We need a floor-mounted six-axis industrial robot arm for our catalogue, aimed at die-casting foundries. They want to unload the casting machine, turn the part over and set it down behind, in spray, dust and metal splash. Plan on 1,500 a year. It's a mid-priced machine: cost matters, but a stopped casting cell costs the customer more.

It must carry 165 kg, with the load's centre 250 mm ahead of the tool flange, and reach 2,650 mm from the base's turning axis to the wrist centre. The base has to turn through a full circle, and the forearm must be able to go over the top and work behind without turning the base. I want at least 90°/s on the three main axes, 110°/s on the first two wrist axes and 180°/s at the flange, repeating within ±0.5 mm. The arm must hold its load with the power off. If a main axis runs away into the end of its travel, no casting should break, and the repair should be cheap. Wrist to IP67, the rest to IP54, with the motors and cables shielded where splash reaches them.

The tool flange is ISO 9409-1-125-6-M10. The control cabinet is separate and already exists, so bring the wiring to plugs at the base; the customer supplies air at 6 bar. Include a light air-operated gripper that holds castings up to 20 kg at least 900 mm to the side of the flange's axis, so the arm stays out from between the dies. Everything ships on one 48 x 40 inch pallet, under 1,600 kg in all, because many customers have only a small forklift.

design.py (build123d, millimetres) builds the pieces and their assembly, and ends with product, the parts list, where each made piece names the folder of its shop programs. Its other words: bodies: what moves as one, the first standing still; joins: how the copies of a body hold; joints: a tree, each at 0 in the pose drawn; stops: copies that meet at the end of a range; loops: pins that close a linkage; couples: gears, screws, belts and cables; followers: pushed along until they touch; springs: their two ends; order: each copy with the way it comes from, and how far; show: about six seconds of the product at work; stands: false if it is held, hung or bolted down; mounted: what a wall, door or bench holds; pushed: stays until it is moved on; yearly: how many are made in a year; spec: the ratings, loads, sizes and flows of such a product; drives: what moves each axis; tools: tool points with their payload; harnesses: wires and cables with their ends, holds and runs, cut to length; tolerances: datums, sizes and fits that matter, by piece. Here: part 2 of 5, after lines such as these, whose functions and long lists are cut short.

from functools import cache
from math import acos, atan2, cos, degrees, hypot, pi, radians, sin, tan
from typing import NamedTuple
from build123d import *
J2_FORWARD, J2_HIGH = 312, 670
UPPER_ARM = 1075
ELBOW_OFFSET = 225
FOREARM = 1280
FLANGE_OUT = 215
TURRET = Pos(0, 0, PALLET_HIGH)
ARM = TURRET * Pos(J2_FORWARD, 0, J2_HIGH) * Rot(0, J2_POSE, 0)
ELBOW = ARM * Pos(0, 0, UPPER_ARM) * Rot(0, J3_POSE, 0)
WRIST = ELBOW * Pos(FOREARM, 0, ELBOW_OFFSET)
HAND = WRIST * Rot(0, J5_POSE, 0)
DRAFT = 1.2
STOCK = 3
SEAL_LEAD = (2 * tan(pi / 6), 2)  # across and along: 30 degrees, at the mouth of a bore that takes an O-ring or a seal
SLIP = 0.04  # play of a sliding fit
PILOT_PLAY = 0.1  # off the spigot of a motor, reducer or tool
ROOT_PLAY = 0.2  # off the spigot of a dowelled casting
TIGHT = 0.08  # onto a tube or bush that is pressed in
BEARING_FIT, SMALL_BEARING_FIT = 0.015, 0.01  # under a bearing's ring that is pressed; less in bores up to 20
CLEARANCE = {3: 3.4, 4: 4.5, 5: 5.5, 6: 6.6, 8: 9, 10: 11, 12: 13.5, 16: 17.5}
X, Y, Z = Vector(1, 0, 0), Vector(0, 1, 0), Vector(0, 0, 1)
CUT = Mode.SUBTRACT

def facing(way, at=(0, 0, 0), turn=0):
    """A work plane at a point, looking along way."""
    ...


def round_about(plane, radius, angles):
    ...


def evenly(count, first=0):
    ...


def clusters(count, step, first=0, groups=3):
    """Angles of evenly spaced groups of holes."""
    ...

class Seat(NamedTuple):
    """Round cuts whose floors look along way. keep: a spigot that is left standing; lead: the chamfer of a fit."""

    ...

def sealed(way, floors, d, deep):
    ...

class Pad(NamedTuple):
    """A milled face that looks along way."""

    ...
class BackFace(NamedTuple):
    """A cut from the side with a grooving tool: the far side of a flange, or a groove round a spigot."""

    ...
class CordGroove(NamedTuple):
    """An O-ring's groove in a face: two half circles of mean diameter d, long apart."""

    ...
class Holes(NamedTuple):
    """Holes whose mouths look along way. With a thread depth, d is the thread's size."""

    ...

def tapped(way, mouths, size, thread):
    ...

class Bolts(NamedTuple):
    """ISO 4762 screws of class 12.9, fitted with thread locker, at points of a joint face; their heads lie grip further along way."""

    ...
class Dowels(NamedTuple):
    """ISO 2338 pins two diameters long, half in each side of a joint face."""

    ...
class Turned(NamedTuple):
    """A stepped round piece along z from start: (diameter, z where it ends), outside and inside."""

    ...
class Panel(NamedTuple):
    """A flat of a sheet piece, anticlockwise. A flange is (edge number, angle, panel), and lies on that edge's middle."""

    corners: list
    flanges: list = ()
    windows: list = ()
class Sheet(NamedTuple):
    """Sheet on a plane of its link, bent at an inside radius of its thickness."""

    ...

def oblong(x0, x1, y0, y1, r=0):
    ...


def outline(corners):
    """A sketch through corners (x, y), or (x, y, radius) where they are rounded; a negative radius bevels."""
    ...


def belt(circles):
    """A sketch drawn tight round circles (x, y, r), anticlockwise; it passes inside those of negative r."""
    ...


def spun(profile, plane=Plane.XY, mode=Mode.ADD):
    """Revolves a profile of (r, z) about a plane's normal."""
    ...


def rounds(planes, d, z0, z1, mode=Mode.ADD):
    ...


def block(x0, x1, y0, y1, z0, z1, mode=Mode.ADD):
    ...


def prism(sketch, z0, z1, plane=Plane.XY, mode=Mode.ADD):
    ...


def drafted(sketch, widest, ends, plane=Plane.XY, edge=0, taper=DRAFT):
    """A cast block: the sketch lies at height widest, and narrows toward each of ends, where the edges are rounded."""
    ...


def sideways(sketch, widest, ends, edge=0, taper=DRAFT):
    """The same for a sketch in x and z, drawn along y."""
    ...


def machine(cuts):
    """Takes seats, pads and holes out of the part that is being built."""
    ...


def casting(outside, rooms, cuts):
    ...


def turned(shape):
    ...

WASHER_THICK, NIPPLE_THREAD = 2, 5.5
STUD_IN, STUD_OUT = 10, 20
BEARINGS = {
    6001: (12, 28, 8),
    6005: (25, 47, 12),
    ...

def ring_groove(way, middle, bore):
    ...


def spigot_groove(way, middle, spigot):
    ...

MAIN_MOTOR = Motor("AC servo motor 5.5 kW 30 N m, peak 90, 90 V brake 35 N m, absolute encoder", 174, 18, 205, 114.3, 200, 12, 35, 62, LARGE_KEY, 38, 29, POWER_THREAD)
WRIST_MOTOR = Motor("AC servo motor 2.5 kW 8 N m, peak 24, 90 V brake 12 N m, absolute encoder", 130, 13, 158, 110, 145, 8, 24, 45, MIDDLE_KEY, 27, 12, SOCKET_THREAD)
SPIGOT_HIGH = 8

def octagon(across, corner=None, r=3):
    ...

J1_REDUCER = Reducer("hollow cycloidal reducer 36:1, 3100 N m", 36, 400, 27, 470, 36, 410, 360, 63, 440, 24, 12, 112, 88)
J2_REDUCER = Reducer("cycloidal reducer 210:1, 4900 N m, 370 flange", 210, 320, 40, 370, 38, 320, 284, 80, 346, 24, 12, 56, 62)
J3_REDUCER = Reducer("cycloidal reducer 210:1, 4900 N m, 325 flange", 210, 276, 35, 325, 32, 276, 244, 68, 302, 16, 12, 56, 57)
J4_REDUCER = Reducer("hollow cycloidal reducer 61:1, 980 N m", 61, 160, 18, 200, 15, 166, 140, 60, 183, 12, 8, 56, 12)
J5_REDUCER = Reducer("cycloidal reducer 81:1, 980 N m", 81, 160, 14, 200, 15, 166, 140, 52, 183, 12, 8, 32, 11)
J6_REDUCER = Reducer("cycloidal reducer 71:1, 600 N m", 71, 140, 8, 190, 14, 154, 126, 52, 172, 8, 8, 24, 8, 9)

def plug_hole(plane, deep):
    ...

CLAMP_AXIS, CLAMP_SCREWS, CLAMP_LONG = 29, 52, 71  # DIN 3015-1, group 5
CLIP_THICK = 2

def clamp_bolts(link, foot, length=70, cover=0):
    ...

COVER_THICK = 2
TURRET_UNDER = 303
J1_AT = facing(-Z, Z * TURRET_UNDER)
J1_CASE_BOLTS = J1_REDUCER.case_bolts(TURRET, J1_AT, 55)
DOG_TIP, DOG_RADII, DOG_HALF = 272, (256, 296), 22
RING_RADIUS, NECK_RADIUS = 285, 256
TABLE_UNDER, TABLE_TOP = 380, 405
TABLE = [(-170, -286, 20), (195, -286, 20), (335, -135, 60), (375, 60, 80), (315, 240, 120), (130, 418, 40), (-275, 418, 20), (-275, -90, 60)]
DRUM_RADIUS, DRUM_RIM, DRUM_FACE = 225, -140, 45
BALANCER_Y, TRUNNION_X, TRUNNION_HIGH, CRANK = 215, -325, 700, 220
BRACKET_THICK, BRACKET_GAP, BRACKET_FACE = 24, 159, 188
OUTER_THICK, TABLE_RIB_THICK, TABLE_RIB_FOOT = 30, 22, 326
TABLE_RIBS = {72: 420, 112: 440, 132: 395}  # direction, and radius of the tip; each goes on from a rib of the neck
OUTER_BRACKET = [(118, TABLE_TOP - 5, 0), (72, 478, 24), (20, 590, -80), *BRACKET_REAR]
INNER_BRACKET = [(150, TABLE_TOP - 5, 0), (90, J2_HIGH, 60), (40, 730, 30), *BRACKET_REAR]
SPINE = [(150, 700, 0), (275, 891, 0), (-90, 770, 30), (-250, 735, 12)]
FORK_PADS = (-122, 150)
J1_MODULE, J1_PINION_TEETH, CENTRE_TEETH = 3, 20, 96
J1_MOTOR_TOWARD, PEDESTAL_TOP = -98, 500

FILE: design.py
J1_MOTOR_XY = round_about(Plane.XY, J1_MODULE * (J1_PINION_TEETH + CENTRE_TEETH) / 2, [J1_MOTOR_TOWARD])[0]
J1_MOTOR_AT = Plane(J1_MOTOR_XY + Z * PEDESTAL_TOP, Y, -Z)
SHOULDER = Vector(J2_FORWARD, 0, J2_HIGH)
J2_SEAT, J2_MOTOR_Y = 15, -75
J2_AT = facing(Y, SHOULDER + Y * J2_SEAT)
J2_MOTOR_AT = Plane(SHOULDER + Y * J2_MOTOR_Y, -Z, Y)
J2_CASE_BOLTS = J2_REDUCER.case_bolts(TURRET, J2_AT, 55)
CENTRE_BEARING_Z, PIPE_SEAL_Z, PINION_BEARING_Z = 378, 396, 334
PINION_FLOOR = PINION_BEARING_Z + 10
J1_MOTOR_BOLTS = MAIN_MOTOR.bolts(TURRET, J1_MOTOR_AT, 35)
J2_MOTOR_BOLTS = MAIN_MOTOR.bolts(TURRET, J2_MOTOR_AT, 35)
TRUNNIONS = [facing(way, Vector(TRUNNION_X, BALANCER_Y, TRUNNION_HIGH) + way * BRACKET_FACE) for way in (Y, -Y)]
TRUNNION_BOLTS = [Bolts(TURRET, at.z_dir, round_about(at, 34, evenly(4, 45)), 6, 16, 5) for at in TRUNNIONS]
TURRET_CLAMP = Plane((-235, 12, 560), -Z, -Y)
BRACKET_CLAMPS = [Plane((x, 412, 455), X, Y) for x in (-205, 10)]
TURRET_CLAMP_BOLTS = [clamp_bolts(TURRET, TURRET_CLAMP), *(clamp_bolts(TURRET, foot, cover=COVER_THICK) for foot in BRACKET_CLAMPS)]
LUG_FRAME = Rot(0, -50, 0)  # the arm's lug meets a buffer 2 degrees past each end of the range
STOP_FRAME, REAR_STOP_FRAME = (Pos(SHOULDER) * Rot(0, angle, 0) * LUG_FRAME for angle in (80, -62))
REAR_STOP = [(200, 74), (308, 74, 3), (308, 92, 6), (186, 120)]
J2_BUFFERS = [Plane(STOP_FRAME * Pos(285, 2, 0)), Plane(REAR_STOP_FRAME * Pos(276, 6, REAR_STOP[0][1]) * Rot(180, 0, 0))]
J2_CLIP = facing(Z, (108, -78, 456), 127)
J2_CLIP_BOLT = Bolts(TURRET, Z, [J2_CLIP.origin], 6, 12, CLIP_THICK)
TURRET_PLUGS = [facing(Z, (x, y, TABLE_TOP)) for x, y in ((60, 110), (-125, -10))]  # grease inlet and vent; the outlet is in the reducer
TURRET_PLUGS += [facing(-Y, SHOULDER + Vector(0, J2_MOTOR_Y + 2, 125))]
PEDESTAL_NIPPLE = facing(-Y, (4, -272, 455))
BRACKET_OUTER = BALANCER_Y + BRACKET_GAP + BRACKET_THICK
BRACKET_PAD = facing(Y, (-123, BRACKET_OUTER + 3, 541))
RING_LUG = [(252, -66), (279, -66), (286, -34), (335, -12, 6), (335, 12, 6), (286, 34), (279, 66), (252, 66)]

TURRET_CUTS = [
    Seat(-Z, [J1_AT.origin], 490, STOCK + 1),
    sealed(-Z, [Z * (TURRET_UNDER + 29)], J1_REDUCER.spigot, 29),
    Seat(-Z, [Z * CENTRE_BEARING_Z], 170, STOCK + 1),
    Seat(-Z, [Z * (CENTRE_BEARING_Z + 16.4)], 140 + SLIP, 16.4, fit=True),  # this bearing floats
    Seat(-Z, [Z * (CENTRE_BEARING_Z + 17)], 130, 0.6),
    sealed(-Z, [Z * (PIPE_SEAL_Z + 12)], 115, 13),
    Seat(-Z, [J1_MOTOR_XY + Z * (PINION_FLOOR + 1)], BEARINGS[6904][1] + SLIP, 13, fit=True),
    Pad(Z, J1_MOTOR_AT.origin, 196, 196),
    sealed(Z, [J1_MOTOR_AT.origin - Z * 10], MAIN_MOTOR.spigot, 10),
    Seat(Y, [SHOULDER + Y * DRUM_FACE], 2 * DRUM_RADIUS + 6, 20),
    Seat(Y, [J2_AT.origin], J2_REDUCER.flange + 4, DRUM_FACE - J2_SEAT),
    sealed(Y, [J2_AT.origin - Y * 42], J2_REDUCER.spigot, 42),
    Pad(-Y, J2_MOTOR_AT.origin, 200, 200),
    sealed(-Y, [J2_MOTOR_AT.origin + Y * 10], MAIN_MOTOR.spigot, 10),
    *(Seat(at.z_dir, [at.origin], 104, STOCK + 1) for at in TRUNNIONS),
    *(Seat(at.z_dir, [at.offset(-40).origin], 45, 40, fit=True) for at in TRUNNIONS),
    J1_CASE_BOLTS.tapped(),
    J2_CASE_BOLTS.tapped(),
    J1_MOTOR_BOLTS.tapped(),
    J2_MOTOR_BOLTS.tapped(),
    tapped(Y, round_about(facing(Y, SHOULDER + Y * DRUM_FACE), 206, range(-150, 31, 15)), 10, 15),
    *(bolts.tapped() for bolts in TRUNNION_BOLTS + TURRET_CLAMP_BOLTS),
    tapped(-Y, [(x + step, -292, 418) for x in FORK_PADS for step in (-24, 0, 24)], 12, 20),
    *(tapped(at.z_dir, [at.origin], 10, 18) for at in J2_BUFFERS),
    J2_CLIP_BOLT.tapped(),
    tapped(Y, round_about(BRACKET_PAD, 20, (0, 180)), 8, 12),
    tapped(Y, [(-82, BRACKET_OUTER, z) for z in (478, 496)], 8, 12),
    Holes(-Z, round_about(Plane.XY.offset(TURRET_UNDER + 1), 272, (-68, -56)), 9, 32),
    Holes(-Y, [PEDESTAL_NIPPLE.origin], 8, 34, 10),
    *(plug_hole(at, 28) for at in TURRET_PLUGS),
]


def turret_outside():
    ring = [(0, TURRET_UNDER - STOCK), (240, TURRET_UNDER - STOCK), (243, TURRET_UNDER + 1), (RING_RADIUS, TURRET_UNDER + 1, -3)]
    ring += [(RING_RADIUS, 328, -5), (NECK_RADIUS, 338, -5), (NECK_RADIUS, TABLE_UNDER + 5), (84, TABLE_UNDER + 5), (78, 416), (0, 416)]
    drum = [(0, DRUM_RIM), (DRUM_RADIUS - 3, DRUM_RIM, 6), (DRUM_RADIUS, DRUM_FACE + STOCK), (0, DRUM_FACE + STOCK)]
    saddle = [(150, TABLE_UNDER + 2), (330, TABLE_UNDER + 2, 60), (470, 512), (150, 600)]
    with BuildPart() as turret:
        spun(ring)
        add(drafted(outline(TABLE), TABLE_UNDER, [TABLE_TOP], edge=6))
        spun(drum, facing(Y, SHOULDER, 90))
        add(sideways(outline(saddle), 0, [DRUM_RIM + 12, DRUM_FACE - 3], taper=0))
        add(STOP_FRAME * sideways(outline([(190, 0), (190, -130), (260, -112, 40), (335, -22, 10), (335, 0, 8)]), 0, [-42, 41], 5, 0))
        add(REAR_STOP_FRAME * sideways(outline(REAR_STOP), 0, [-26, 38], taper=0))
        spun([(0, -56), (16, -56), (12, 0), (0, 0)], J2_CLIP)
        for corners, y, thick in ((OUTER_BRACKET, BRACKET_OUTER, OUTER_THICK), (INNER_BRACKET, BALANCER_Y - BRACKET_GAP, BRACKET_THICK)):
            add(sideways(belt(corners), y - thick / 2, [y - thick, y], 6, 0))
        for angle, tip in TABLE_RIBS.items():
            rib = [(NECK_RADIUS - 6, TABLE_RIB_FOOT), (RING_RADIUS - 10, TABLE_RIB_FOOT), (tip, TABLE_UNDER - 4), (tip, TABLE_UNDER + 5), (NECK_RADIUS - 6, TABLE_UNDER + 5)]
            add(Rot(0, 0, angle) * sideways(outline(rib), 0, [-TABLE_RIB_THICK / 2, TABLE_RIB_THICK / 2], 3, 0))
        add(sideways(belt(SPINE), 30, [16, 40], 6, 0))
        for at in TRUNNIONS:
            spun([(0, -36), (35, -36), (38, -30), (52, -6), (48, STOCK), (0, STOCK)], at)
        add(drafted(octagon(190, 14, 10), TABLE_TOP - 10, [PEDESTAL_TOP + STOCK], facing(Z, J1_MOTOR_XY)))
        for x in FORK_PADS:
            prism(outline(oblong(x - 42, x + 42, 396, 436, 6)), 240, 292, Plane.XZ)
        for foot in (TURRET_CLAMP, *BRACKET_CLAMPS):
            add(drafted(outline(oblong(-24, 24, -46, 46, 10)), -24, [0], foot, 3, 3))
        for x in (185, 250):
            add(drafted(outline([(-215, 400), (-100, 400), (-100, 480), (-136, 480)]), x, [x - 8, x + 8], Plane.YZ, 3, 0))
        add(Rot(0, 0, 215) * drafted(outline([(270, -50), (335, -18, 8), (335, 18, 8), (270, 50)]), 308, [326], taper=0))
        add(Rot(0, 0, 90) * drafted(outline(RING_LUG), 316, [298]))
        add(Rot(0, 0, -85) * drafted(outline(oblong(247, 259, -18, 18, 3)), TURRET_UNDER + 2, [278]))  # the block for J1's zero mark
        add(Pos(SHOULDER) * sideways(outline(oblong(-16, 16, DRUM_RADIUS - 6, DRUM_RADIUS + 4, 2)), DRUM_FACE - 2, [14], taper=0))  # and the pad for J2's
        add(drafted(outline(oblong(-48, 48, -22, 22, 8)), -5, [0], BRACKET_PAD, taper=15))
        spun([(0, -12), (14, -12), (12, 0), (0, 0)], PEDESTAL_NIPPLE)
        add(drafted(outline(oblong(*DOG_RADII, -DOG_HALF, DOG_HALF, 3)), TURRET_UNDER + 22, [DOG_TIP]))
    return turret.part


def turret_rooms():
    with BuildPart() as gear_case:
        steps = [(0, 260), (197, 260), (197, 329), (160, 336, -6), (156, 380, -4), (84, 380), (80, 375), (67, 375), (67, 391)]
        spun(steps + [(54, 391), (54, 405), (48, 405), (48, 426), (0, 426)])
        rounds([facing(Z, J1_MOTOR_XY)], 50, TURRET_UNDER + 29, PINION_FLOOR, CUT)
        pedestal = [(0, 320), (15.5, 320), (15.5, PINION_FLOOR - 4), (19.5, PINION_FLOOR), (42, PINION_FLOOR, -4), (42, 396), (76, 396, -6)]
        pedestal += [(76, 478, -10), (42, 478), (42, 490), (54, 494), (54, 540), (0, 540)]
        spun(pedestal, facing(Z, J1_MOTOR_XY))
    with BuildPart() as shoulder:
        recess = [(0, DRUM_RIM - 20), (209, DRUM_RIM - 20), (206, -98, -7), (180, -96, -5), (174, J2_MOTOR_Y + 2, -8), (0, J2_MOTOR_Y + 2)]
        spun(recess, facing(Y, SHOULDER, 90))
        prism(octagon(182, 14, 10), -STOCK, 4, J2_MOTOR_AT, CUT)
        steps = [(0, -90), (54, -90), (54, -68), (45, -66), (45, -44), (112, -44), (124, -56), (207, -56, -8), (207, -22, -8), (157, -22)]
        spun(steps + [(157, 18), (184, 18), (184, 70), (0, 70)], facing(Y, SHOULDER, 90))
    with BuildPart() as openings:
        for angle in evenly(18, 2):
            floor = {0: 228, 20: 207}.get(abs((angle - J1_MOTOR_TOWARD + 180) % 360 - 180), 180)  # shallower by the pinion
            add(drafted(outline(oblong(-32, 32, 342, 376, 10)), 270, [floor], Plane(Rot(0, 0, angle) * Plane.YZ.location), taper=4))
        rounds(TRUNNIONS, 45 - 2 * STOCK, -45, 10)
        prism(outline(oblong(-70, 70, 417, 600, 40)), -70, -20, Plane.XZ)
        prism(outline([(168, 404, 8), (322, 404, 20), (372, 450, 4), (280, 447, 200), (168, 500, 8)]), -50, 110, Plane.XZ)
        prism(outline([(222, -26, 5), (203, -104, 5), (248, -92, 12), (304, -26, 4)]), -50, 24, Plane(STOP_FRAME * Plane.XZ.location))
    return [gear_case.part, shoulder.part, openings.part]


def make_turret():
    return casting(turret_outside(), turret_rooms(), TURRET_CUTS)


# ---------------------------------------------------------------- upper arm: z runs from J2 to J3

HUB_RADIUS, HUB_INNER, HUB_WEB = 200, 68, 126
BOSS_RADIUS, BOSS_INNER, BOSS_WEB = 175, 219, 268
ARM_OUTER, ARM_PARTING, ARM_WALL = 302, 255, 12
# z, then the back and front faces in x and the inner face in y
SHANK = [(60, -150, 186, 74), (150, -116, 203, 72), (240, -56, 214, 68), (330, -26, 221, 76), (420, -14, 224, 94), (510, -10, 225, 116)]
SHANK += [(600, -10, 225, 138), (690, -10, 224, 156), (780, -16, 221, 178), (870, -44, 213, 212), (960, -104, 197, 223), (1050, -150, 170, 223)]
J2_IN_ARM = facing(Y, Y * J2_SEAT)
J3_SEAT = 172
J3_IN_ARM = facing(Y, (0, J3_SEAT, UPPER_ARM), 90)
HUB_FACE, BOSS_FACE = J2_SEAT + J2_REDUCER.output_at, J3_SEAT + J3_REDUCER.output_at
HUB_BOLTS = [
    J2_REDUCER.output_bolts(ARM, J2_IN_ARM, 120, clusters(7, 11), 12, 50, HUB_WEB - HUB_FACE),
    J2_REDUCER.output_bolts(ARM, J2_IN_ARM, 92, clusters(2, 19), 16, 55, HUB_WEB - HUB_FACE),
]
BOSS_BOLTS = [
    J3_REDUCER.output_bolts(ARM, J3_IN_ARM, 102, clusters(6, 13), 12, 50, BOSS_WEB - BOSS_FACE),
    J3_REDUCER.output_bolts(ARM, J3_IN_ARM, 75, clusters(2, 23), 16, 50, BOSS_WEB - BOSS_FACE),
]
J2_DOWEL, J3_DOWEL = J2_REDUCER.dowel(ARM, J2_IN_ARM), J3_REDUCER.dowel(ARM, J3_IN_ARM)
EYE_WIDE, EAR_FACE, EAR_BACK, CRANK_PIN_D = 42, 272, 164, 42
CRANK_AT = facing(Y, (-CRANK, EAR_FACE, 0))
CRANK_BOLTS = Bolts(ARM, Y, round_about(CRANK_AT, 34, evenly(4, 45)), 6, 16, 5)
SHANK_MIDDLE, ARM_PAD = 106, ARM_OUTER + 4
CORE_WINDOWS = (440, 590)
ARM_CLAMPS = [Plane((SHANK_MIDDLE, ARM_PAD, z), Z, Y) for z in (335, 695)]
ARM_CLAMP_BOLTS = [clamp_bolts(ARM, foot, cover=COVER_THICK) for foot in ARM_CLAMPS]
ARM_COVER_BOLTS = Bolts(ARM, Y, [(SHANK_MIDDLE + x, ARM_PAD, z) for x in (-62, 62) for z in (395, 635)], 6, 16, 4)
DRESS_BOSSES = [(SHANK_MIDDLE + x, ARM_PAD, z) for x in (-90, 90) for z in (345, 670)]
ROUND_BOSSES = [(-20, ARM_PAD, 895), (160, ARM_PAD, 895), (172, 252, -58)]
INNER_BOSSES = [(60, HUB_INNER - 6, 225), (150, HUB_INNER - 6, 190)]
ARM_FIXTURE = Holes(Y, [ROUND_BOSSES[0], (75, ARM_PAD, 885), (SHANK_MIDDLE, ARM_PAD, 245)], 9, 99)
# The elbow's lug, between these angles above the forearm, meets a steel cup within 3 degrees past each end of the range. The cup bears the drive's
# peak, 44 kN, at 150 MPa; in an overrun it folds at about 70 kN over 29 mm, takes the forearm's 1.9 kJ, and is then replaced
J3_RANGE, J3_LUG, J3_LUG_FOOT, J3_STOP_RADIUS = (-190, 70), (30, 70), 151, 227
J3_STOP_ROOT, J3_STOP_TIP, J3_STOP_LONG, J3_CUP_Y = 236, 159, 75, 179
CUP_HIGH, CUP_FLOOR = 45, 5
CRUSH_CUP = Turned(0, [(40, CUP_HIGH)], [(CLEARANCE[8], CUP_FLOOR), (35, CUP_HIGH)])
J3_STOPS = {side: Pos(0, 0, UPPER_ARM) * Rot(0, end + 2 * side - flank, 0) for side, end, flank in zip((1, -1), J3_RANGE[::-1], J3_LUG)}
J3_CUPS = [
    Plane(frame * Pos(J3_STOP_RADIUS, J3_STOP_ROOT, -side * CUP_HIGH) * Rot(side * DRAFT, 0, 0) * Pos(0, J3_CUP_Y - J3_STOP_ROOT, 0) * Rot(90 - 90 * side, 0, 0))
    for side, frame in J3_STOPS.items()
]
CUP_BOLTS = [Bolts(ARM, at.z_dir, [at.origin], 8, 20, CUP_FLOOR) for at in J3_CUPS]
ARM_VENT = Holes(-Y, [(SHANK_MIDDLE, 60, 245)], 9, 40)
ARM_PLUGS = [facing(Y, (0, HUB_WEB + 20, 0)), facing(Y, (0, BOSS_WEB + 18, UPPER_ARM))]

ARM_CUTS = [
    Seat(-Y, [Y * (HUB_FACE - 5)], J2_REDUCER.body + 8, STOCK + 1),
    Seat(-Y, [Y * HUB_FACE], J2_REDUCER.output, 5, fit=True),
    Seat(-Y, [(0, BOSS_FACE - 5, UPPER_ARM)], J3_REDUCER.body + 8, STOCK + 1),
    Seat(-Y, [(0, BOSS_FACE, UPPER_ARM)], J3_REDUCER.output, 5, fit=True),
    Pad(Y, (SHANK_MIDDLE, ARM_PAD, 515), 270, 440),
    Seat(Y, [CRANK_AT.origin], 104, STOCK + 1),
    Seat(Y, [(-CRANK, EAR_BACK - 2, 0)], CRANK_PIN_D, EAR_FACE - EAR_BACK + 2, fit=True),
    *(bolts.sunk(8) for bolts in HUB_BOLTS + BOSS_BOLTS),
    *(bolts.clear() for bolts in HUB_BOLTS + BOSS_BOLTS),
    J2_DOWEL.holes(-1),
    J3_DOWEL.holes(-1),
    CRANK_BOLTS.tapped(),
    *(bolts.tapped(20) for bolts in (*ARM_CLAMP_BOLTS, ARM_COVER_BOLTS)),
    tapped(Y, DRESS_BOSSES, 12, 9),
    tapped(Y, ROUND_BOSSES[1:], 10, 15),
    tapped(-Y, INNER_BOSSES, 6, 9),
    *(bolts.tapped() for bolts in CUP_BOLTS),
    plug_hole(ARM_PLUGS[0], 52),
    plug_hole(ARM_PLUGS[1], 47),
]


def shank(rows, wall=0):
    """The box section of the upper arm, drafted both ways from its parting."""
    sections, lean, r = [], tan(radians(1.5)), 26 - wall
    for z, back, front, inner in rows:
        x0, x1, y0, y1 = back + wall, front - wall, inner + wall, ARM_OUTER - wall
        low, high = lean * (ARM_PARTING - y0), lean * (y1 - ARM_PARTING)
        corners = [(x0 + low, y0, r), (x1 - low, y0, r), (x1, ARM_PARTING), (x1 - high, y1, r), (x0 + high, y1, r), (x0, ARM_PARTING)]
        sections.append(Pos(0, 0, z) * outline(corners))
    with BuildPart() as box:
        loft(sections)
    return box.part


def ribbed_dish(plane, floor, rib_top, radius):
    """The hollow of a hub: three bolt pockets between three ribs, round a centre boss."""
    at, rib = plane.offset(-plane.origin.Y), 13
    with BuildSketch() as pocket:
        Circle(radius - 8)
        Circle(50, mode=CUT)
        add(outline([(rib / sin(pi / 3), 0), (200 + rib / sin(pi / 3), -346), (200 + rib / sin(pi / 3), 346)]), mode=Mode.INTERSECT)
        fillet(pocket.vertices(), 14)
    with BuildPart() as dish:
        spun([(0, rib_top - 8), (28, rib_top - 8, 3), (31, rib_top), (radius, rib_top, 5), (radius + 6, 330), (0, 330)], at)
        one = drafted(pocket.face(), rib_top + 1, [floor], edge=5, taper=0)
        add([at.location * Rot(0, 0, a) * one for a in evenly(3)])
    return dish.part


def arm_outside():
    def hub(radius, inner):
        low = (ARM_PARTING - inner) * tan(radians(DRAFT))
        return [(0, inner), (radius - low, inner, 8), (radius, ARM_PARTING), (radius - 2, ARM_OUTER - 3, 12), (0, ARM_OUTER - 3)]

    ear = belt([(-130, 130, 0), (-262, 132, -85), (-CRANK, 0, 52), (-262, -132, -85), (-130, -130, 0)])
    with BuildPart() as arm:
        add(shank(SHANK))
        spun(hub(HUB_RADIUS + 2, HUB_INNER), facing(Y, turn=-90))
        spun(hub(BOSS_RADIUS, BOSS_INNER), facing(Y, Z * UPPER_ARM, 90))
        prism(outline([(195, -230), (330, -230), (330, 255)]), -260, 260, Plane.YZ, CUT)
        add(sideways(ear, ARM_PARTING, [EAR_BACK, EAR_FACE - 4], 5))
        add(sideways(Pos(-CRANK, 0) * Face(Wire.make_circle(48)), EAR_FACE - 10, [EAR_FACE + STOCK]))
        add(LUG_FRAME * sideways(outline([(200, 0, 8), (322, 0, 8), (322, 62, 8), (200, 110, 8)]), 150, [70], 4))
        add(LUG_FRAME * sideways(outline(oblong(252, 320, 2, 60, 8)), 80, [-25], 4))
        add(sideways(outline(oblong(-22, 22, DRUM_RADIUS + 7, DRUM_RADIUS + 51, 5)), 100, [DRUM_FACE + 2], 3))  # the block for J2's zero mark
        add(sideways(outline(oblong(SHANK_MIDDLE - 80, SHANK_MIDDLE + 80, 310, 720, 12)), ARM_OUTER - 6, [ARM_PAD + STOCK], taper=8))
        for x, _, z in DRESS_BOSSES:
            add(sideways(outline(oblong(x - 22, x + 22, z - 22, z + 22, 10)), ARM_OUTER - 22, [ARM_PAD + STOCK], taper=4))
        for way, bosses, r in ((Y, ROUND_BOSSES, 15), (-Y, INNER_BOSSES, 11)):
            for top in bosses:
                spun([(0, -24), (r + 2, -24), (r, 0, 2), (0, 0)], facing(way, top))
        for side, frame in J3_STOPS.items():
            stop = oblong(J3_STOP_RADIUS - 23, J3_STOP_RADIUS + 23, *sorted((-side * CUP_HIGH, -side * (CUP_HIGH + J3_STOP_LONG))), 3)
            add(frame * sideways(outline(stop), J3_STOP_ROOT, [J3_STOP_TIP]))
    return arm.part


def arm_rooms():
    with BuildPart() as hollow:
        add(shank(SHANK[1:-2], ARM_WALL))
        rounds([facing(Y)], 2 * HUB_RADIUS - 32, 0, 330, CUT)
        rounds([facing(Y, (SHANK_MIDDLE, 0, z)) for z in CORE_WINDOWS], 90, 270, 330)
    with BuildPart() as recesses:
        for at, unit, face in ((facing(Y), J2_REDUCER, HUB_FACE), (facing(Y, Z * UPPER_ARM), J3_REDUCER, BOSS_FACE)):
            spun([(0, face - 40), (unit.body / 2 + 8, face - 40), (unit.body / 2 + 6, face - 5 - STOCK), (0, face - 5 - STOCK)], at)
        spun([(0, J3_SEAT), (BOSS_RADIUS + 20, J3_SEAT), (BOSS_RADIUS - 4, BOSS_INNER - 1), (0, BOSS_INNER - 1)], facing(Y, Z * UPPER_ARM))
    with BuildPart() as fork:
        block(-300, -172, BALANCER_Y - 27, BALANCER_Y + 27, -150, 150)
        for side in (1, -1):
            rounds([facing(Y * side, (-CRANK, BALANCER_Y, 0))], 70, EYE_WIDE / 2 + 2, 30, CUT)
        rounds([CRANK_AT], CRANK_PIN_D - 2 * STOCK, -120, 20)
    dishes = [ribbed_dish(J2_IN_ARM, HUB_WEB + 2, HUB_WEB + 28, 159), ribbed_dish(J3_IN_ARM, BOSS_WEB + 2, BOSS_WEB + 26, 140)]
    return [hollow.part, fork.part, *dishes, recesses.part]


def make_upper_arm():
    return casting(arm_outside(), arm_rooms(), [*ARM_CUTS, ARM_FIXTURE, ARM_VENT])


@cache
def make_crush_cup():
    return turned(CRUSH_CUP)


# ---------------------------------------------------------------- balancer: z runs from the trunnions to the crank pin

TRUNNION_POINT = (TURRET * Pos(TRUNNION_X, BALANCER_Y, TRUNNION_HIGH)).position
CRANK_POINT = (ARM * Pos(-CRANK, BALANCER_Y, 0)).position
BALANCER = Plane(TRUNNION_POINT, Y, CRANK_POINT - TRUNNION_POINT).location
ROD = BALANCER * Pos(0, 0, (CRANK_POINT - TRUNNION_POINT).length)
CASE_RADIUS, CASE_BORE, CASE_BACK, CASE_MOUTH, LID_THICK = 140, 122, -132, 320, 25
TRUNNION_FACE = 149.5
LID_CORNERS = oblong(-142, 142, -142, 142, 62)
LID_BOLTS = Bolts(BALANCER, Z, round_about(Plane.XY.offset(CASE_MOUTH), 151, clusters(2, 18, 45, 4)), 12, 45, LID_THICK)
LID_DOWELS = Dowels(BALANCER, Z, round_about(Plane.XY.offset(CASE_MOUTH), 160, (45, 225)))
# Three nested springs of 60 N/mm in all pull with 15 kN when the arm is upright, and with 26 kN at the forward limit.
# Their torque follows the weight's within 500 N m over the whole range. Peened and set, they work between 440 and 840 MPa, over a range of 390 at most.
SPRINGS = {"outer": (21, 238, 7, 675), "middle": (17, 190, 9, 675), "inner": (14, 150, 11, 635)}  # wire, outside, active coils, free
SPRING_STEP, SPRING_PLAY = 4, 2  # each spring is centred by a step of the piston, and by the case or a recess of the lid
LID_FLOOR = CASE_MOUTH + 2 * SPRING_STEP
BALANCER_LID = Sheet(Plane.XY.offset(CASE_MOUTH), LID_THICK, Panel(LID_CORNERS))
LID_DOWEL_HOLES = LID_DOWELS.holes(-1, LID_THICK).within(BALANCER_LID.plane)
LID_CUTS = [Seat(-Z, [Z * k * SPRING_STEP], SPRINGS[which][1] + SPRING_PLAY, SPRING_STEP) for k, which in ((1, "middle"), (2, "inner"))]
LID_CUTS += [Seat(-Z, [Z * LID_THICK], 70, LID_THICK - 2 * SPRING_STEP, fit=True), LID_BOLTS.clear().within(BALANCER_LID.plane), LID_DOWEL_HOLES]
CASE_PLUGS = [facing(-Z, p) for p in round_about(Plane.XY.offset(CASE_BACK - 4), 45, evenly(4, 45))]
CASE_PORTS = Holes(-Z, [at.offset(2).origin for at in CASE_PLUGS], 10, 22, 22)
TRUNNION_BEARING, EYE_BEARING = (35, 47, 17), (CRANK_PIN_D, 55, 20)  # RNA 4906 and 4907, each with its seal outward
CASE_CUTS = [
    Seat(Z, [Z * CASE_MOUTH], 370, STOCK + 1),
    *(Seat(way, [way * TRUNNION_FACE], 96, STOCK + 1) for way in (X, -X)),
    *(Seat(way, [way * (TRUNNION_FACE - TRUNNION_BEARING[2])], *TRUNNION_BEARING[1:], fit=True) for way in (X, -X)),
    *(Seat(way, [way * (TRUNNION_FACE - TRUNNION_BEARING[2] - 3)], 42, 3) for way in (X, -X)),  # grease room
    CASE_PORTS,
    LID_BOLTS.tapped(),
    LID_DOWELS.holes(),
]

ROD_D, ROD_THREAD, EYE_RADIUS, EYE_SHANK, PISTON_FACE, PISTON_HUB = 50, 24, 42, 68, -516, -486
# Piston and eye are tightened against the rod's shoulders to 400 N m, with high-strength thread locker: 83 kN, three times the springs' pull.
# The piston goes on first, with a pin spanner in its holes against a spanner on the rod's flats, which never reach a bush; a thin nut locks it.
# The eye is then turned by its cheeks against the pin spanner, and a set screw locks it on the rod's plain tip
PISTON_BACK, ROD_FLATS, ROD_TIP = -530, 41, 20
ROD_THREADS = ((PISTON_BACK, PISTON_HUB - 5), (-42, 5 - EYE_SHANK))
BALANCER_ROD = Turned(
    PISTON_BACK,
    [(ROD_THREAD, ROD_THREADS[0][1]), (21, PISTON_HUB), (ROD_D - SLIP, -EYE_SHANK), (21, ROD_THREADS[1][1]), (ROD_THREAD, ROD_THREADS[1][0]), (ROD_TIP, -32)],
    edge=1.4,
    holes=[Pad(way, way * ROD_FLATS / 2 + Z * (PISTON_HUB + 20), 70, 24, 6) for way in (X, -X)],
)
SPRING_SEATS = {which: k * SPRING_STEP for k, which in enumerate(SPRINGS)}
PILOTS = [outside - 2 * wire - SPRING_PLAY for wire, outside, *_ in SPRINGS.values()]
PILOT_ENDS = (PISTON_FACE + SPRING_STEP, PISTON_FACE + 2 * SPRING_STEP, PISTON_HUB)
SPANNER_HOLES = Holes(-Z, round_about(Plane.XY.offset(PISTON_BACK), 45, (0, 180)), 12, 15)
PISTON = Turned(PISTON_BACK, [(238, PISTON_FACE), *zip(PILOTS, PILOT_ENDS)], [(54, PISTON_FACE), (ROD_THREAD, PISTON_HUB)], 1, holes=[SPANNER_HOLES])
GUIDE_BUSH = Turned(0, [(58 + TIGHT, 40)], [(ROD_D + SLIP + TIGHT, 40)])  # the bore closes as it is pressed in
# Both bushes lie clear of the lid's press fit. The room between them is packed with grease, and a wiper keeps the dirt out
GUIDE_BUSHES, WIPER = (170, 276), (ROD_D, 60, 7)
GUIDE_END = CASE_MOUTH + LID_THICK
WIPER_SEAT = GUIDE_END - WIPER[2] - 1
GUIDE_TUBE = Turned(
    GUIDE_BUSHES[0],
    [(76, LID_FLOOR - 12), (100, LID_FLOOR), (70 + TIGHT, GUIDE_END)],
    [(58, GUIDE_BUSHES[0] + GUIDE_BUSH.end), (53, GUIDE_BUSHES[1]), (58, WIPER_SEAT), (WIPER[1], GUIDE_END)],
    1,
)
EYE_CORNERS = [(0, 0, EYE_RADIUS), (-27, 5 - EYE_SHANK, 5), (27, 5 - EYE_SHANK, 5)]
EYE_CUTS = [Seat(X, [X * (-EYE_WIDE / 2 - 1)], EYE_BEARING[1], EYE_WIDE + 1, fit=True)]
EYE_THREAD = Holes(-Z, [Z * -EYE_SHANK], ROD_THREAD, 37, 29)
EYE_LOCK = facing(X, (ROD_TIP / 2 + 10, 0, -37.5))
EYE_LOCK_HOLE = Holes(X, [(EYE_WIDE / 2, 0, EYE_LOCK.origin.Z)], 8, 12, 12)
PIN_HEAD, PIN_TOP = Bolts(Location(), Z, round_about(Plane.XY, 34, evenly(4, 45)), 6, 16, 5), 12
HEAD_CUTS = [PIN_HEAD.sunk(7), PIN_HEAD.from_heads()]
# From a nipple in each pin's head the grease comes out between the eye's two bearings, or behind a trunnion's
CRANK_GREASE_WAY = [Holes(Z, [Z * PIN_TOP], 8, 72, 10), Holes(Y, [(0, CRANK_PIN_D / 2, BALANCER_Y - EAR_FACE)], 3, CRANK_PIN_D / 2)]
TRUNNION_GREASE_WAY = [Holes(Z, [Z * PIN_TOP], 8, 69, 10)]
CRANK_PIN = Turned(EAR_BACK - EAR_FACE, [(CRANK_PIN_D - 0.02, 0), (90, PIN_TOP)], edge=1, holes=HEAD_CUTS + CRANK_GREASE_WAY)
TRUNNION_PIN = Turned(-57, [(35, -38), (45 - 0.02, 0), (90, PIN_TOP)], edge=1, holes=HEAD_CUTS + TRUNNION_GREASE_WAY)
SPRING_FITTED = CASE_MOUTH - (CRANK_POINT - TRUNNION_POINT).length - PISTON_FACE


def case_outside():
    with BuildPart() as case:
        spun([(0, CASE_BACK - 6), (CASE_RADIUS, CASE_BACK, 32), (CASE_RADIUS, CASE_MOUTH), (0, CASE_MOUTH)], facing(Z, turn=90))
        add(drafted(outline(LID_CORNERS), CASE_MOUTH + STOCK, [CASE_MOUTH - 42], edge=1.5, taper=0))
        for way in (X, -X):
            spun([(0, 110), (50, 110), (44, TRUNNION_FACE + STOCK), (0, TRUNNION_FACE + STOCK)], facing(way))
    return case.part


def case_rooms():
    with BuildPart() as hollow:
        spun([(0, CASE_BACK + 12), (CASE_BORE, CASE_BACK + 14, 10), (CASE_BORE, CASE_MOUTH + 30), (0, CASE_MOUTH + 30)])
    return [hollow.part]


def make_balancer_case():
    return casting(case_outside(), case_rooms(), CASE_CUTS)

def make_balancer_lid():
    with BuildPart() as lid:
        prism(outline(LID_CORNERS), 0, LID_THICK)
        machine(LID_CUTS)
    return lid.part


def make_balancer_rod():
    return turned(BALANCER_ROD)


def make_piston():
    return turned(PISTON)


def make_guide_tube():
    return turned(GUIDE_TUBE)


def make_guide_bush():
    return turned(GUIDE_BUSH)


def make_rod_eye():
    with BuildPart() as eye:
        prism(belt(EYE_CORNERS), -EYE_WIDE / 2, EYE_WIDE / 2, Plane.YZ)
        machine([*EYE_CUTS, EYE_THREAD, EYE_LOCK_HOLE])
    return eye.part


def make_crank_pin():
    return turned(CRANK_PIN)


def make_trunnion_pin():
    return turned(TRUNNION_PIN)


def make_spring(which):
    wire, outside, *_ = SPRINGS[which]
    with BuildPart() as spring:
        spun(oblong(outside / 2 - wire, outside / 2, 0, SPRING_FITTED))
    return spring.part


def make_outer_spring():
    return make_spring("outer")


def make_middle_spring():
    return make_spring("middle")


def make_inner_spring():
    return make_spring("inner")


# ---------------------------------------------------------------- elbow housing: x runs along the forearm from J3

ELBOW_BACK, ELBOW_FRONT, ELBOW_TOP, ELBOW_BOTTOM = 155, 280, 360, -102
ELBOW_NEAR, ELBOW_FAR, ELBOW_PARTING = -136, 140, 110
DISC_RADIUS, DISC_FACE = 176, 196
BOX_STOCK = 6
J4_LINE = facing(X, Z * ELBOW_OFFSET)
J3_AT = facing(Y, Y * J3_SEAT)
J3_MOTOR_AT = Plane(Y * 87, -X, Y)
J3_CASE_BOLTS = J3_REDUCER.case_bolts(ELBOW, J3_AT, 50)
J3_MOTOR_BOLTS = MAIN_MOTOR.bolts(ELBOW, J3_MOTOR_AT, 35)

STACK_MODULE, STACK_CENTRES = 2, 95
# axis: direction of its motor from the J4 line, teeth of its pinion, the side that the sockets face
STACK = {4: (45, 27, -Z), 5: (135, 33, -Y), 6: (225, 40, -Y)}
WRIST_MOTORS_AT = {n: Plane(round_about(J4_LINE.offset(ELBOW_BACK), STACK_CENTRES, [a])[0], side, X) for n, (a, _, side) in STACK.items()}
WRIST_MOTOR_BOLTS = {
    n: WRIST_MOTOR.bolts(ELBOW, WRIST_MOTORS_AT[n], 25, corners) for n, corners in ((4, (45, 135, 225)), (5, (45, 225, 315)), (6, (45, 135, 315)))
}
GEAR_ROOM_FRONT, J4_ROOM_FRONT = 251, 261
ROOT_SPIGOT, ROOT_FLANGE = 150, 18
# The root's holes are blind, but for the one over the J4 pinion, whose screw is set in thread sealant
ROOT_BOLTS = Bolts(ELBOW, X, round_about(J4_LINE.offset(ELBOW_FRONT), 108, evenly(12, 15)), 10, 35, ROOT_FLANGE + WASHER_THICK)
ROOT_DOWEL = Dowels(ELBOW, X, round_about(J4_LINE.offset(ELBOW_FRONT), 108, [270]))
PANEL_BOLTS = Bolts(ELBOW, X, [(ELBOW_FRONT, y, z) for y in (-88, 98) for z in (-58, 52)], 6, 12, 2)
RISER_HIGH, SHELF_THICK = 50, 6
RISER_BOLTS = Bolts(ELBOW, Z, [(x, y, ELBOW_TOP) for x in (172, 196) for y in (-112, -8)], 8, 70, RISER_HIGH + SHELF_THICK + 2)
GUIDE_BOLTS = Bolts(ELBOW, Z, [(x, 118, ELBOW_TOP) for x in (235, 265)], 8, 20, SHELF_THICK)
HOOD_PAD = ELBOW_NEAR - 4
HOOD_BOLTS = Bolts(ELBOW, -Y, [(205, HOOD_PAD, z) for z in (110, 250)], 6, 12, 2)
SIDE_PADS = (-42, 62)
ELBOW_FIXTURE = Holes(Y, [(x, 156, z) for x, z in ((96, 168), (132, 146), (146, -115))], 9, 62)
ELBOW_PLUGS = [facing(-Y, p) for p in ((240, ELBOW_NEAR, 165), (240, ELBOW_NEAR, 300), (0, 90, -136))]
DISC_EARS = round_about(facing(-Y, Y * (DISC_FACE - 2)), DISC_RADIUS + 10, (78, 148))
TAIL_BEARING_X = 160.5  # it steadies the stack of gears, and shuts them and their bearings in


def on_j4(x):
    return J4_LINE.offset(x).origin


ELBOW_CUTS = [
    Seat(Y, [Y * DISC_FACE], 2 * DISC_RADIUS + 10, STOCK + 1),
    Seat(Y, [J3_AT.origin], J3_REDUCER.flange + 4, DISC_FACE - J3_SEAT),
    sealed(Y, [J3_AT.origin - Y * 37], J3_REDUCER.spigot, 37),
    Pad(-Y, J3_MOTOR_AT.origin, 196, 196),
    sealed(-Y, [J3_MOTOR_AT.origin + Y * 10], MAIN_MOTOR.spigot, 10),
    Pad(-Y, (235, HOOD_PAD, 110), 120, 380),
    Pad(X, (ELBOW_FRONT, 0, 130), 320, 490, BOX_STOCK + 1),
    sealed(X, [on_j4(ELBOW_FRONT - 24)], ROOT_SPIGOT, 24),
    Seat(X, [on_j4(TAIL_BEARING_X)], 37 - BEARING_FIT, 8.5, fit=True),
    Seat(X, [on_j4(TAIL_BEARING_X - 0.5)], 30, 0.5),
    Pad(-X, (ELBOW_BACK, -68, ELBOW_OFFSET), 150, 290, BOX_STOCK + 1),
    Pad(-X, (ELBOW_BACK, 66, 297), 164, 146, BOX_STOCK + 1),
    *(sealed(-X, [at.origin + X * 10], WRIST_MOTOR.spigot, 10) for at in WRIST_MOTORS_AT.values()),
    Pad(Z, (218, 0, ELBOW_TOP), 150, 300, BOX_STOCK + 1),
    J3_CASE_BOLTS.tapped(),
    J3_MOTOR_BOLTS.tapped(),
    *(bolts.tapped() for bolts in (*WRIST_MOTOR_BOLTS.values(), ROOT_BOLTS, PANEL_BOLTS, RISER_BOLTS, GUIDE_BOLTS, HOOD_BOLTS)),
    ROOT_DOWEL.holes(),
    tapped(Y, round_about(facing(Y, Y * DISC_FACE), DISC_RADIUS - 6, evenly(18)), 5, 8),
    tapped(Y, DISC_EARS, 6, 9),
    tapped(-Y, [(x, HOOD_PAD, z) for x in (212, 264) for z in SIDE_PADS], 8, 10),
    *(plug_hole(at, 20) for at in ELBOW_PLUGS),
]


def elbow_outside():
    back, front, top = ELBOW_BACK - BOX_STOCK, ELBOW_FRONT + BOX_STOCK, ELBOW_TOP + BOX_STOCK
    box = [(back, top), (back, 83), (187, 63, 20), (187, -72, 16), (132, -82, 8), (132, ELBOW_BOTTOM, 8), (front, ELBOW_BOTTOM, 14), (front, top)]
    disc = [(0, 90), (DISC_RADIUS - 14, 90, 12), (DISC_RADIUS + 2, ELBOW_PARTING), (DISC_RADIUS, DISC_FACE + STOCK), (0, DISC_FACE + STOCK)]
    with BuildPart() as elbow:
        add(sideways(outline(box), ELBOW_PARTING, [ELBOW_NEAR, ELBOW_FAR], 3.5, 1.1))
        spun(disc, facing(Y))
        add(sideways(belt([(0, 0, 164), (146, -112, 24), (255, -78, 18), (255, 205, 18)]), ELBOW_PARTING, [94, 156], 10))
        add(drafted(octagon(184, 14, 10), 10, [-STOCK], J3_MOTOR_AT, taper=4))
        inner, outer = (round_about(Plane.XY, J3_STOP_RADIUS + out, range(J3_LUG[0], J3_LUG[1] + 1, 10)) for out in (-24, 32))
        add(sideways(outline([(p.X, p.Y) for p in outer + inner[::-1]]), J3_LUG_FOOT, [DISC_FACE - 2]))
        for x, y, z in DISC_EARS:
            add(sideways(Pos(x, z) * Face(Wire.make_circle(14)), ELBOW_PARTING, [100, y]))
        for x0, x1, z in [(198, 277, z) for z in SIDE_PADS] + [(191, 219, p[2]) for p in HOOD_BOLTS.points]:
            add(sideways(outline(oblong(x0, x1, z - 14, z + 14, 11)), ELBOW_NEAR + 4, [HOOD_PAD - STOCK], taper=5))
    return elbow.part


def elbow_rooms():
    with BuildPart() as gear_case:
        spun([(0, 169), (76, 169, -4), (76, 260), (72, 262), (72, 310), (0, 310)], J4_LINE)
        for n, at in WRIST_MOTORS_AT.items():
            deep = (J4_ROOM_FRONT if n == 4 else GEAR_ROOM_FRONT) - ELBOW_BACK
            spun([(0, -25), (52, -25), (52, 7), (47, 9), (46, deep, -6), (0, deep)], at)
        prism(outline(oblong(-118, 124, 100, 338, 24)), 177, GEAR_ROOM_FRONT, Plane.YZ)
    with BuildPart() as reducer_room:
        steps = [(0, 70), (54, 70), (54, 94), (45, 96), (45, 118), (112, 118), (122, 108), (158, 108, -8), (158, 139, -8), (135, 139)]
        spun(steps + [(135, 175), (161, 175), (161, 220), (0, 220)], facing(Y))
    with BuildPart() as wiring_room:
        prism(outline(oblong(-76, 86, -50, 44, 16)), 170, 310, Plane.YZ)
        prism(outline(oblong(-120, 124, -84, 84, 16)), 204, 262, Plane.YZ)
    return [gear_case.part, reducer_room.part, wiring_room.part]


def make_elbow_housing():
    return casting(elbow_outside(), elbow_rooms(), [*ELBOW_CUTS, ELBOW_FIXTURE])


# ---------------------------------------------------------------- forearm

TUBE_RADIUS, ROOT_RADIUS, NOSE = 68, 123, 988
REAR_BEARING_X, FRONT_BEARING_X = 285, 915
FOREARM_BOSSES, BOSS_TOP = (426, 597, 765), ELBOW_OFFSET + 78
J4_AT = J4_LINE.offset(NOSE)
J4_CASE_BOLTS = J4_REDUCER.case_bolts(ELBOW, J4_AT, 35)  # 2.5 diameters of thread in the aluminium
HOSE_CLAMP = facing(Z, (FOREARM_BOSSES[-1], 0, BOSS_TOP))
HOSE_CLAMP_BOLTS = clamp_bolts(ELBOW, HOSE_CLAMP)
CABLE_CLIPS = [facing(Z, (x, side * CLAMP_SCREWS / 2, BOSS_TOP), 90 - 90 * side) for x, side in zip(FOREARM_BOSSES, (1, -1))]
CLIP_BOLTS = Bolts(ELBOW, Z, [at.origin for at in CABLE_CLIPS], 6, 12, CLIP_THICK)
NOSE_PLUGS = [facing(way, on_j4(938) + way * 92) for way in (-Y, Y)]
SHAFT_SEAL = (52, 68, 8)
SHAFT_SEALS = [facing(-X, on_j4(REAR_BEARING_X + 26)), facing(X, on_j4(FRONT_BEARING_X - 15))]  # the tube between them stays dry
ROOT_RING_AT = J4_LINE.offset(ELBOW_FRONT - SPIGOT_HIGH / 2)

FOREARM_CUTS = [
    Seat(-X, [on_j4(ELBOW_FRONT - 8)], 170, STOCK + 1),
    Seat(-X, [on_j4(ELBOW_FRONT)], 270, 8, ROOT_SPIGOT - ROOT_PLAY, True),
    spigot_groove(-X, ROOT_RING_AT.origin, ROOT_SPIGOT),
    Seat(-X, [on_j4(REAR_BEARING_X + 16)], 75 - BEARING_FIT, 29, fit=True),
    sealed(-X, [SHAFT_SEALS[0].origin], SHAFT_SEAL[1], 10),
    BackFace(-X, on_j4(ELBOW_FRONT + ROOT_FLANGE), 260, 194),
    Seat(X, [on_j4(NOSE)], 215, STOCK + 1),
    sealed(X, [on_j4(NOSE - 20)], J4_REDUCER.spigot, 20),
    Seat(X, [on_j4(FRONT_BEARING_X + 18)], 92, 8),
    Seat(X, [on_j4(FRONT_BEARING_X - 1)], 75, 19, fit=True),  # this bearing floats: warm, the forearm grows 0.3 more than its shaft
    sealed(X, [SHAFT_SEALS[1].origin], SHAFT_SEAL[1], 14),
    ROOT_BOLTS.clear(),
    ROOT_DOWEL.holes(-1),
    J4_CASE_BOLTS.tapped(),
    HOSE_CLAMP_BOLTS.tapped(),
    tapped(Z, [(x, y, BOSS_TOP) for x in FOREARM_BOSSES[:-1] for y in (-CLAMP_SCREWS / 2, CLAMP_SCREWS / 2)], 6, 12),
    *(plug_hole(at, 47) for at in NOSE_PLUGS),
]


def forearm_outside():
    back, r = ELBOW_FRONT - STOCK, TUBE_RADIUS
    root = [(0, back - 8), (78, back - 8), (78, back), (ROOT_RADIUS, back), (ROOT_RADIUS, 301), (93, 303, 6), (76, 322, 30), (71, 342, 4)]
    tube = [(75, 346, 3), (75, 361, 3), (r, 367, 6), (r, 872, 6), (74, 878, 3), (74, 892, 3), (70, 897, 4), (71, 922, 20), (100, 958, 6)]
    with BuildPart() as forearm:
        spun(root + tube + [(100, NOSE + STOCK), (0, NOSE + STOCK)], J4_LINE)
        for x in FOREARM_BOSSES:
            add(drafted(outline(oblong(x - 18, x + 18, -43, 43, 12)), BOSS_TOP - 32, [BOSS_TOP], edge=2, taper=3))
        for at in NOSE_PLUGS:
            spun([(0, -22), (18, -22), (12, 0), (0, 0)], at)
    return forearm.part


def forearm_rooms():
    with BuildPart() as hollow:
        root = [(0, 240), (66, 240), (62, 318, 6), (48, 318, 6), (47, 258), (34, 258), (34, 298), (31, 298), (31, 318), (54, 345, 20)]
        spun(root + [(54, 873, 20), (31, 893), (31, 918), (34, 918), (34, 936), (48, 936), (60, 971), (77, 971), (77, 1020), (0, 1020)], J4_LINE)
    return [hollow.part]


def make_forearm():
    return casting(forearm_outside(), forearm_rooms(), FOREARM_CUTS)


# ---------------------------------------------------------------- wrist: the origin is the wrist centre

WRIST_LINE = facing(X)
J4_IN_WRIST = WRIST_LINE.offset(NOSE - FOREARM)
J4_FACE = NOSE - FOREARM + J4_REDUCER.output_at
NECK_FACE, NECK_SPIGOT, NECK = -199, 126, 48
NECK_RING_AT = WRIST_LINE.offset(NECK_FACE - SPIGOT_HIGH / 2)
SLEEVE_SEAL_X = J4_FACE + 4
J4_OUTPUT_BOLTS = J4_REDUCER.output_bolts(WRIST, J4_IN_WRIST, 52, clusters(3, 22), 10, 30, 13)
J4_DOWEL = J4_REDUCER.dowel(WRIST, J4_IN_WRIST)
NECK_BOLTS = Bolts(WRIST, X, round_about(WRIST_LINE.offset(NECK_FACE), 77, evenly(16, 11.25)), 8, 25, 13)
NECK_DOWEL = Dowels(WRIST, X, round_about(WRIST_LINE.offset(NECK_FACE), 77, [90]))
ADAPTER_HOLES = [J4_OUTPUT_BOLTS.clear(), J4_DOWEL.holes(-1, J4_OUTPUT_BOLTS.grip), NECK_BOLTS.tapped(), NECK_DOWEL.holes()]
J4_ADAPTER = Turned(
    J4_FACE - 5,
    [(172, NECK_FACE - 16), (174, NECK_FACE)],
    [(J4_REDUCER.output, J4_FACE), (46, SLEEVE_SEAL_X), (55, J4_FACE + J4_OUTPUT_BOLTS.grip), (NECK_SPIGOT, NECK_FACE)],
    1,
    holes=[holes.within(WRIST_LINE) for holes in ADAPTER_HOLES],
    leads=[(-1, x, SEAL_LEAD) for x in (J4_FACE + J4_OUTPUT_BOLTS.grip, NECK_FACE)],
)
QUILL_BEARINGS = (-142, -110)
J5_SEAT, JOURNAL_END = -78, 94
J5_AT = facing(-Y, Y * J5_SEAT)
J5_CASE_BOLTS = J5_REDUCER.case_bolts(WRIST, J5_AT, 25)
CROSS_BEARINGS = (34, 74)
# A stepped steel pad on each side of the neck stops the tilting housing 1.5 degrees past the ends of its range.
J5_LIMIT, PAD_X, PAD_HALF, PAD_STEP, PAD_LONG, PAD_THICK, PAD_THIN = 125, -178, 14, 14, 52, 11, 5
J5_STOP, NECK_HOLLOW = J5_LIMIT + 1.5, 55  # the housing's hollow is still clear of the neck's cast flare when its land lies on the pad
STOP_PADS = [facing(way, X * PAD_X + way * NECK) for way in (Z, -Z)]
PAD_SCREWS = Bolts(Location(), Z, [(PAD_STEP / 2, side * PAD_HALF / 2, 0) for side in (1, -1)], 5, 12, PAD_THICK - 5)
PAD_BOLTS = [PAD_SCREWS._replace(link=WRIST, way=at.z_dir, points=[at.from_local_coords(p) for p in PAD_SCREWS.points]) for at in STOP_PADS]
PAD_CUTS = [Pad(Z, (PAD_STEP + PAD_LONG / 2, 0, PAD_THIN), PAD_LONG, 2 * PAD_HALF + 24, PAD_THICK), PAD_SCREWS.sunk(5), PAD_SCREWS.from_heads()]
# Retaining rings take the thrust of the mitre gears.
QUILL_GROOVE = ring_groove(-X, X * QUILL_BEARINGS[0], 72)


def cross_groove(x):
    return ring_groove(Y, (x, CROSS_BEARINGS[1] + 12, 0), 47)


def cross_bore(x, mouth):
    """The H7 seat into which a cross shaft's bearings slide, and the way in for its mitre gear."""
    seat = Seat(Y, [(x, CROSS_BEARINGS[0], 0)], 47, mouth - CROSS_BEARINGS[0], fit=True)
    return [seat, Seat(Y, [(x, CROSS_BEARINGS[0] - 8, 0)], 44, 8), cross_groove(x)]


WRIST_CUTS = [
    Seat(-X, [X * (NECK_FACE - SPIGOT_HIGH)], 140, STOCK + 1),
    Seat(-X, [X * NECK_FACE], 200, SPIGOT_HIGH, NECK_SPIGOT - ROOT_PLAY, True),
    Seat(-X, [X * (QUILL_BEARINGS[1] + 19)], 72, QUILL_BEARINGS[1] + 19 + SPIGOT_HIGH - NECK_FACE, fit=True),
    spigot_groove(-X, NECK_RING_AT.origin, NECK_SPIGOT),
    QUILL_GROOVE,
    BackFace(-X, X * (NECK_FACE + NECK_BOLTS.grip), 190, 138),
    Seat(-Y, [J5_AT.origin], 215, STOCK + 1),
    sealed(-Y, [J5_AT.origin + Y * 16], J5_REDUCER.spigot, 16),
    Seat(-Y, [J5_AT.origin + Y * 29], BEARINGS[16008][1], 13, fit=True),  # the J5 mitre goes in through this seat
    Seat(Y, [Y * JOURNAL_END], 80, STOCK + 1),
    Seat(Y, [Y * (JOURNAL_END - 20)], 100, 20, 60, True),
    *cross_bore(0, JOURNAL_END),
    NECK_BOLTS.clear(),
    NECK_DOWEL.holes(-1, 13),
    J5_CASE_BOLTS.tapped()._replace(deep=26.5),  # drilled through
    *(bolts.tapped() for bolts in PAD_BOLTS),
]


def wrist_outside():
    back = NECK_FACE - STOCK
    neck = [(0, back - SPIGOT_HIGH), (66, back - SPIGOT_HIGH), (66, back), (88, back), (88, -183)]
    neck += [(66, -182, 4), (NECK + 3, -166, 24), (NECK, -110, 200), (NECK, 0), (0, 0)]
    drum = [(0, J5_SEAT - STOCK), (101, J5_SEAT - STOCK), (101, -57, 6), (66, -44, 20), (54, -22, 30), (52, 40, 20), (44, 66, 5)]
    with BuildPart() as body:
        spun(neck, WRIST_LINE)
        for at in STOP_PADS:
            add(drafted(outline(oblong(-1.5, PAD_LONG + 2, -60, 60)), 30, [0], at), mode=CUT)
            add(drafted(outline(oblong(0, PAD_LONG + 1, -PAD_HALF - 1, PAD_HALF + 1, 3)), -4, [0], at, taper=5))
        spun(drum + [(33, 69), (33, JOURNAL_END + STOCK), (0, JOURNAL_END + STOCK)], facing(Y))
    return body.part


def wrist_rooms():
    with BuildPart() as hollow:
        spun([(0, -230), (34, -230), (34, -75), (38, -65), (38, 0), (0, 0)], WRIST_LINE)
        spun([(0, -110), (77, -110), (77, -65), (31, -65), (31, -50), (42, -50, 5), (41, 27, 6), (20.5, 27), (20.5, 120), (0, 120)], facing(Y))
    return [hollow.part]


def make_wrist_body():
    return casting(wrist_outside(), wrist_rooms(), WRIST_CUTS)


@cache
def make_stop_pad():
    with BuildPart() as pad:
        prism(outline(oblong(0, PAD_LONG, -PAD_HALF, PAD_HALF, 2)), 0, PAD_THICK)
        machine(PAD_CUTS)
    return pad.part


def make_j4_adapter():
    return turned(J4_ADAPTER)


# ---------------------------------------------------------------- tilting housing, side plate and tool flange

TRANSFER_MODULE, TRANSFER_TEETH = 2, 27
IDLER_X = TRANSFER_MODULE * TRANSFER_TEETH
CROSS_X = 2 * IDLER_X
J6_SEAT, TONGUE_X = 143, 127
J6_AT = WRIST_LINE.offset(J6_SEAT)
J6_FACE = J6_SEAT + J6_REDUCER.output_at
PLATE_INNER = J5_SEAT - J5_REDUCER.output_at
PLATE_OUTER, PLATE_RADIUS = PLATE_INNER - 22, 102
GEAR_ARM_INNER, GEAR_FLOOR, GEAR_ARM_FACE, GEAR_ARM_HALF = 74, 100, 122, 52
GEAR_ARM = [(0, 0, GEAR_ARM_HALF + 2), (130, -26, 26), (130, 26, 26)]
GEAR_COVER_THICK, GEAR_COVER_EDGE = 12, 1.5
COVER_GROOVE = CordGroove(-Y, (IDLER_X, GEAR_ARM_FACE, 0), CROSS_X, 72)
PORT_RING = 20  # the O-ring round a grease passage

J5_OUTPUT_BOLTS = J5_REDUCER.output_bolts(HAND, J5_AT, 52, clusters(3, 22), 10, 25, 11)
J5_DOWEL = J5_REDUCER.dowel(HAND, J5_AT)
# Friction under the screws and the dowels carry 2200 N m, three times what the rated load puts on the tongue.
TONGUE_BOLTS = Bolts(HAND, -Y, [(TONGUE_X, PLATE_INNER, z) for z in (-48, -11, 11, 48)], 12, 30, 12)
TONGUE_DOWELS = Dowels(HAND, -Y, [(TONGUE_X, PLATE_INNER, z) for z in (-29.5, 29.5)], 12)
# Both dowels stay round, as they carry load: each piece has its two holes reamed in one set-up, to a close position.
TONGUE_TOLERANCES = {
    piece: {"features": [{"at": Vector(p) + way * 5, "size": "H7", "position": 0.015} for p in TONGUE_DOWELS.points]}
    for piece, way in (("Tilting housing", Y), ("Side plate", -Y))
}
ROUND_COVER_BOLTS = Bolts(HAND, -Y, round_about(facing(-Y, Y * PLATE_OUTER), 80, evenly(8, 36)), 5, 12, 4)
GEAR_COVER_BOLTS = Bolts(HAND, Y, [(x, GEAR_ARM_FACE, side * z) for x, z in ((-40, 24), (26, 46), (86, 44), (142, 34)) for side in (1, -1)], 5, 16, 6)
J6_CASE_BOLTS = J6_REDUCER.case_bolts(HAND, J6_AT, 25)
FLANGE_BOLTS = J6_REDUCER.output_bolts(HAND, J6_AT, 51, clusters(2, 36), 10, 20, 9)
J6_DOWEL = J6_REDUCER.dowel(HAND, J6_AT)
# ISO 9409-1-125-6-M10: bolt circle, dowel, the 80 bore and the 160 rim
TOOL_BOLTS = Bolts(HAND, X, round_about(WRIST_LINE.offset(FLANGE_OUT), 62.5, evenly(6)), 10, 25, 9)
TOOL_DOWEL = Dowels(HAND, X, round_about(WRIST_LINE.offset(FLANGE_OUT), 62.5, [90]), 10)
TOOL_PILOT = 80
FLANGE_HOLES = [FLANGE_BOLTS.from_heads(), J6_DOWEL.holes(-1), TOOL_BOLTS.tapped(25), TOOL_DOWEL.holes(deep=13)]
TOOL_FLANGE = Turned(
    J6_FACE - 4,
    [(148, J6_FACE + 6), (160, FLANGE_OUT)],
    [(J6_REDUCER.output, J6_FACE), (40, FLANGE_OUT - 8), (TOOL_PILOT, FLANGE_OUT)],
    1,
    holes=[*(holes.within(WRIST_LINE) for holes in FLANGE_HOLES), Seat(Z, [WRIST_LINE.to_local_coords(p) for p in FLANGE_BOLTS.heads()], 18, 11)],
)
TOOL_THICK = 20
TOOL_FACE = FLANGE_OUT + TOOL_THICK
# The gripper's plate lies flat over the sunk screws, on two dowels; M8 nuts on the six studs clamp it when it is fitted.
GRIPPER_CIRCLE, STUD_ANGLES, DOWEL_ANGLES = 84, clusters(3, 22, 0, 2), (90, 270)
TOOL_STUDS = tapped(X, round_about(WRIST_LINE.offset(TOOL_FACE), GRIPPER_CIRCLE, STUD_ANGLES), 8, STUD_IN + 2)
GRIPPER_DOWELS = Dowels(HAND, X, round_about(WRIST_LINE.offset(TOOL_FACE), GRIPPER_CIRCLE, DOWEL_ANGLES))
TOOL_HOLES = [TOOL_BOLTS.from_heads(), TOOL_DOWEL.holes(-1, 13), TOOL_STUDS, GRIPPER_DOWELS.holes()]
TOOL_PLATE = Turned(
    FLANGE_OUT - 6,
    [(TOOL_PILOT - PILOT_PLAY, FLANGE_OUT), (196, TOOL_FACE)],
    [(40, TOOL_FACE)],
    1,
    holes=[
        *(holes.within(WRIST_LINE) for holes in TOOL_HOLES),
        Seat(Z, [WRIST_LINE.to_local_coords(p) for p in TOOL_BOLTS.heads()], 18, TOOL_THICK - TOOL_BOLTS.grip),
    ],
)
ROUND_COVER_AT = facing(-Y, Y * PLATE_OUTER)
